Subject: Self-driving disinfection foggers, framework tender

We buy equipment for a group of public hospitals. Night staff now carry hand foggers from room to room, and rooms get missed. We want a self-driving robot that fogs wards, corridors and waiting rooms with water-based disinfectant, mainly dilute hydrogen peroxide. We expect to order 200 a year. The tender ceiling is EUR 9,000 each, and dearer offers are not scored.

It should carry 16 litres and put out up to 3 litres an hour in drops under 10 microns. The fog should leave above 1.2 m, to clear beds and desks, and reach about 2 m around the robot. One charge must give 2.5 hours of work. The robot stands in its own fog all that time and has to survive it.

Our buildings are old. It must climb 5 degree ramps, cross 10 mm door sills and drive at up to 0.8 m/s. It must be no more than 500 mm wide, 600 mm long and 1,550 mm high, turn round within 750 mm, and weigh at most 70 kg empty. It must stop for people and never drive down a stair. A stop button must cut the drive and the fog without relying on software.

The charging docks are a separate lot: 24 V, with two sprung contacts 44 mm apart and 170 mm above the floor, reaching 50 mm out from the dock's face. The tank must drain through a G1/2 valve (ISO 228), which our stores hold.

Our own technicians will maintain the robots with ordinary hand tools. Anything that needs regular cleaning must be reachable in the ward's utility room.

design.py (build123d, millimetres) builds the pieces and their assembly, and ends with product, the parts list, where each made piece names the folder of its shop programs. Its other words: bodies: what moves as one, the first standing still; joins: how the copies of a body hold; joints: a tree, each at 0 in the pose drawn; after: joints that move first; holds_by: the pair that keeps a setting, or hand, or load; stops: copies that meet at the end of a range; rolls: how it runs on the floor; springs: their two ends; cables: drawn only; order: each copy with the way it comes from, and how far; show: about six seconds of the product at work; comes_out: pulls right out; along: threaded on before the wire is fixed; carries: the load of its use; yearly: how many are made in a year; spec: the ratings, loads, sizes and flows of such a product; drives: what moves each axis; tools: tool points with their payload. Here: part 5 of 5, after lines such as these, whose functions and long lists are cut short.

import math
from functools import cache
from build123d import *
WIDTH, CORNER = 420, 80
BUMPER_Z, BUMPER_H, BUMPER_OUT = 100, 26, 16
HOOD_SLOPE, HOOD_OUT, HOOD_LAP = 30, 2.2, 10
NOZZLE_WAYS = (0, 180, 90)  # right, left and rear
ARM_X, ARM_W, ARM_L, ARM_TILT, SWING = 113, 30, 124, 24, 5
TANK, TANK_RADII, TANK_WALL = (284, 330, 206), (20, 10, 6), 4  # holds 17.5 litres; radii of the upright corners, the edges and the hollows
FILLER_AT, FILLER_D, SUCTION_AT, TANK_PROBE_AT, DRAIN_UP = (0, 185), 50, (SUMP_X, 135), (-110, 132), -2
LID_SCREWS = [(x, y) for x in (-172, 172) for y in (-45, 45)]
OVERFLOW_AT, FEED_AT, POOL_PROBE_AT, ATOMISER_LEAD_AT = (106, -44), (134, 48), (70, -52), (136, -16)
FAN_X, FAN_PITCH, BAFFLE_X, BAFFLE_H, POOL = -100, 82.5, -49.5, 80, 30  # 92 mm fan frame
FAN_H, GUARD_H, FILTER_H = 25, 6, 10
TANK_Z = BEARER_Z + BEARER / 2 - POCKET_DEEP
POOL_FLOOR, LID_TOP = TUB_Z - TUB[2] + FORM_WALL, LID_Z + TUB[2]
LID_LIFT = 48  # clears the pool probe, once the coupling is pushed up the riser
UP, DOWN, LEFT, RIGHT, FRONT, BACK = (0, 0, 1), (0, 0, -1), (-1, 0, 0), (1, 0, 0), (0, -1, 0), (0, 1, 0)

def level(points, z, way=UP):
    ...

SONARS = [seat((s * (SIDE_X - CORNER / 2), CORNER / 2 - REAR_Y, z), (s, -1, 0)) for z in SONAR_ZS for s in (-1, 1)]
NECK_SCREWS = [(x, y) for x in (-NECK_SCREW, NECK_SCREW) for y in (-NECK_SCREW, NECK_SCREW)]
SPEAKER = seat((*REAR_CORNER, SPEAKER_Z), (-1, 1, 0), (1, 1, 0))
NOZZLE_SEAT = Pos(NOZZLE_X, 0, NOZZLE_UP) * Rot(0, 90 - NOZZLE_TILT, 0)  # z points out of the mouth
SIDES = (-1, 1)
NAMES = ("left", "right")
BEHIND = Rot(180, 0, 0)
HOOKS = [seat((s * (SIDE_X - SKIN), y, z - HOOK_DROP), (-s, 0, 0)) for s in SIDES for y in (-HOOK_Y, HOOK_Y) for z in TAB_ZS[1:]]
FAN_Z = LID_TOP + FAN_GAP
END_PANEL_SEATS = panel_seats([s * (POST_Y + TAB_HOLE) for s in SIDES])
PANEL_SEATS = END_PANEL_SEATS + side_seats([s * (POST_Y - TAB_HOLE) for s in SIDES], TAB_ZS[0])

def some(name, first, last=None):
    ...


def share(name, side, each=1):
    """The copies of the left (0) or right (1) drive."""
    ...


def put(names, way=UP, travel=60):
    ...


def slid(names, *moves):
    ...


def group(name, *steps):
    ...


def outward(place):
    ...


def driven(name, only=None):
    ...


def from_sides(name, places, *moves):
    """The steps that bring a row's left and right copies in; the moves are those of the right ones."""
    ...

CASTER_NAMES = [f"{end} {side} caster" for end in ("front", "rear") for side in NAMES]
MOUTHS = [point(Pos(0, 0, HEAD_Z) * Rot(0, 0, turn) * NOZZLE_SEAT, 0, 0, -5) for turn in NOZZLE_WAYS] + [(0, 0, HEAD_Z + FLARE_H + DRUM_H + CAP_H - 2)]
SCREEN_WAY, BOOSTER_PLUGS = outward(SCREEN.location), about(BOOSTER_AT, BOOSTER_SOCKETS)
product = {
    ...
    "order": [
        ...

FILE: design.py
        group("fog tub", "Fog tub-1", put(some("Atomiser boss", 1, 4), UP, 100), put("Standpipe-1, Lead pipe-1", UP, 130), put("Feed spigot-1", DOWN),
              put("Lead grommet-1"), put("Atomiser-1", UP, 100), driven("Atomiser screw")),
        slid("@fog tub", (0, 0, 125), (420, 0, 0)), slid("Lid gasket-1", (0, 0, 10), (420, 0, 0)),
        # the overflow hose and the suction hose are pushed onto their spigots, and their clips pinched, once tub and pump are in
        group("feed hose", "Feed hose-1", put(some("Hose clip", 2, 3), UP, 20)), slid("@feed hose", (0, 0, -25), (0, 250, 0)),
        group("front panel", "Front panel-1", *[put(f"Hood tab-{k}", outward(place * BEHIND)) for k, place in enumerate(SONARS[:2], 1)],
              *[put(name, outward(place)) for name, place in zip(some("Upper sonar", 1, 2) + some("Lower sonar", 1, 2), SONARS)],
              *[put(f"Sensor nut-{k}", outward(place * BEHIND), 35) for k, place in enumerate(SONARS, 1)]),
        group("door", "Service door-1", put("Lock body-1, Lock barrel-1", BACK), put("Lock nut-1", FRONT),
              *[put([f"Hinge fixed leaf-{k}", f"Hinge door leaf-{k}"], BACK) for k in (1, 2)], driven("Door screw")),
        group("rear panel", "Rear panel-1", put("Hinge stiffener-1", FRONT), put("Speaker-1", outward(SPEAKER * BEHIND)), driven("Speaker screw"), put("@door", BACK), driven("Hinge screw"),
              put("Lock cam-1", FRONT), put("Cam washer-1", FRONT, 10), driven("Cam screw")),
        group("fog lid", "Fog lid-1", put("Lid spigot-1"), put("Baffle-1", DOWN, 100), put("Fan gasket-1"), put("Fan frame-1, Fan impeller-1"), put("Fan guard-1"),
              driven("Fan screw"), put(some("Fan nut", 1, 4), DOWN, 100), put("Fan filter-1"), put("Probe grommet-2"), put("Pool probe-1, Pool float-1", UP, 140),
              put(some("Lid limiter", 1, len(LID_SCREWS)), UP, 100)),
        slid("@fog lid", (0, 0, LID_LIFT), (-420, 0, 0)), put(some("Lid screw", 1, len(LID_SCREWS)), UP, 18),
        group("coupling", "Riser coupling-1", put("Coupling clip-1", DOWN, 15), put("Coupling clip-2", UP, 15)), put("@coupling", UP, 170),
        put("@front panel", FRONT, 120), put("@rear panel", BACK, 120), *driven("Sill screw"),
        *driven("Panel screw", some("Panel screw", 1, len(END_PANEL_SEATS))),
        group("screen", "Display-1", put("Screen gasket-1", SCREEN_WAY), put("Screen bezel-1", SCREEN_WAY)),
        group("hood", "Hood-1", put("Bezel gasket-1", SCREEN_WAY), put("@screen", SCREEN_WAY), driven("Bezel screw"), put("Stop switch-1, Stop knob-1"), put("Plinth gasket-1"),
              put("Status lamp-1, Antenna-1, Depth camera-1, Lead grommet-2, Riser grommet-1"), put("Panel nut-2, Panel nut-3, Sensor nut-5", DOWN), driven("Camera screw")),
        put("@hood", UP, 200), *driven("Hood screw"), put("Plinth-1"),
        group("head", "Head-1", put("Neck flange-1", DOWN), put("Riser-1", DOWN),
              *[put(f"Nozzle-{k}", outward(Rot(0, 0, turn) * NOZZLE_SEAT)) for k, turn in enumerate(NOZZLE_WAYS, 1)]),

        put("@head", UP, 140), *[step for name in ("Neck sleeve", "Neck washer", "Neck screw") for step in from_sides(name, level(NECK_SCREWS, 0), (0, 0, 60), (160, 0, 0))],
        # the side panels slide up under the hood's rim and onto their hooks, and two screws hold each. With them off, the discs are reached by hand:
        # the coupling is pushed up, fan and pool probe are unplugged at the junction box, and four thumb screws free the fog lid
        *[step for k, s in enumerate(SIDES) for step in (group(f"{NAMES[k]} panel", f"Side panel-{k + 1}", put(share("Panel hook", k, len(HOOKS) // 2), (-s, 0, 0))),
                                                         slid(f"@{NAMES[k]} panel", (0, 0, -HOOD_LAP - 2), (s * 60, 0, 0)))],
        *driven("Panel screw", some("Panel screw", len(END_PANEL_SEATS) + 1, len(PANEL_SEATS))),
    ],
    "show": [
        {"light": True, "move": {"lidar": 360, "fan": 720}, "seconds": 0.8},
        {"move": {"roll": -150, "lidar": 720, "fan": 1440}, "seconds": 1},
        {"move": {"roll": -110, "lidar": 1080, "fan": 2160, **{f"{name} swivel": 180 for name in CASTER_NAMES}}, "seconds": 0.8},
        {"move": {"roll": 450, "lidar": 2160, "fan": 4320}, "seconds": 2.2},
        {"move": {"left suspension": SWING, "right suspension": SWING, "lidar": 2340, "fan": 4680}, "seconds": 0.4},
        {"move": {"left suspension": 0, "right suspension": 0, "roll": 0, "lidar": 2880, "fan": 5760, **{f"{name} swivel": 0 for name in CASTER_NAMES}}, "seconds": 1.6},
    ],
    "spec": {
        "size": [WIDTH + 2 * BUMPER_OUT, None, 1400],
        "grams": 55000,
        "volts": 24, "watts": 272, "run_hours": 2.5,
        "mates": [["Drain boss-1", "G1/2"]],
        "loads": [{"on": "Tank-1", "newtons": 360, "way": FRONT, "at": [0, 0, TANK_Z + TANK[2] / 2]}],  # a full tank in a 2 g knock
        "flows": [
            *[{"of": "air", "bar": 0.001, "in": [FAN_X + 25, 0, FAN_Z + FAN_H + FILTER_H - 1], "out": mouth, "bore": 4} for mouth in MOUTHS],  # 4: one slot of the filter
            {"of": "water", "bar": 0.5, "in": [*SUCTION_AT, TANK_Z], "out": [*FEED_AT, POOL_FLOOR - 2], "bore": 5},
        ],
    },
}
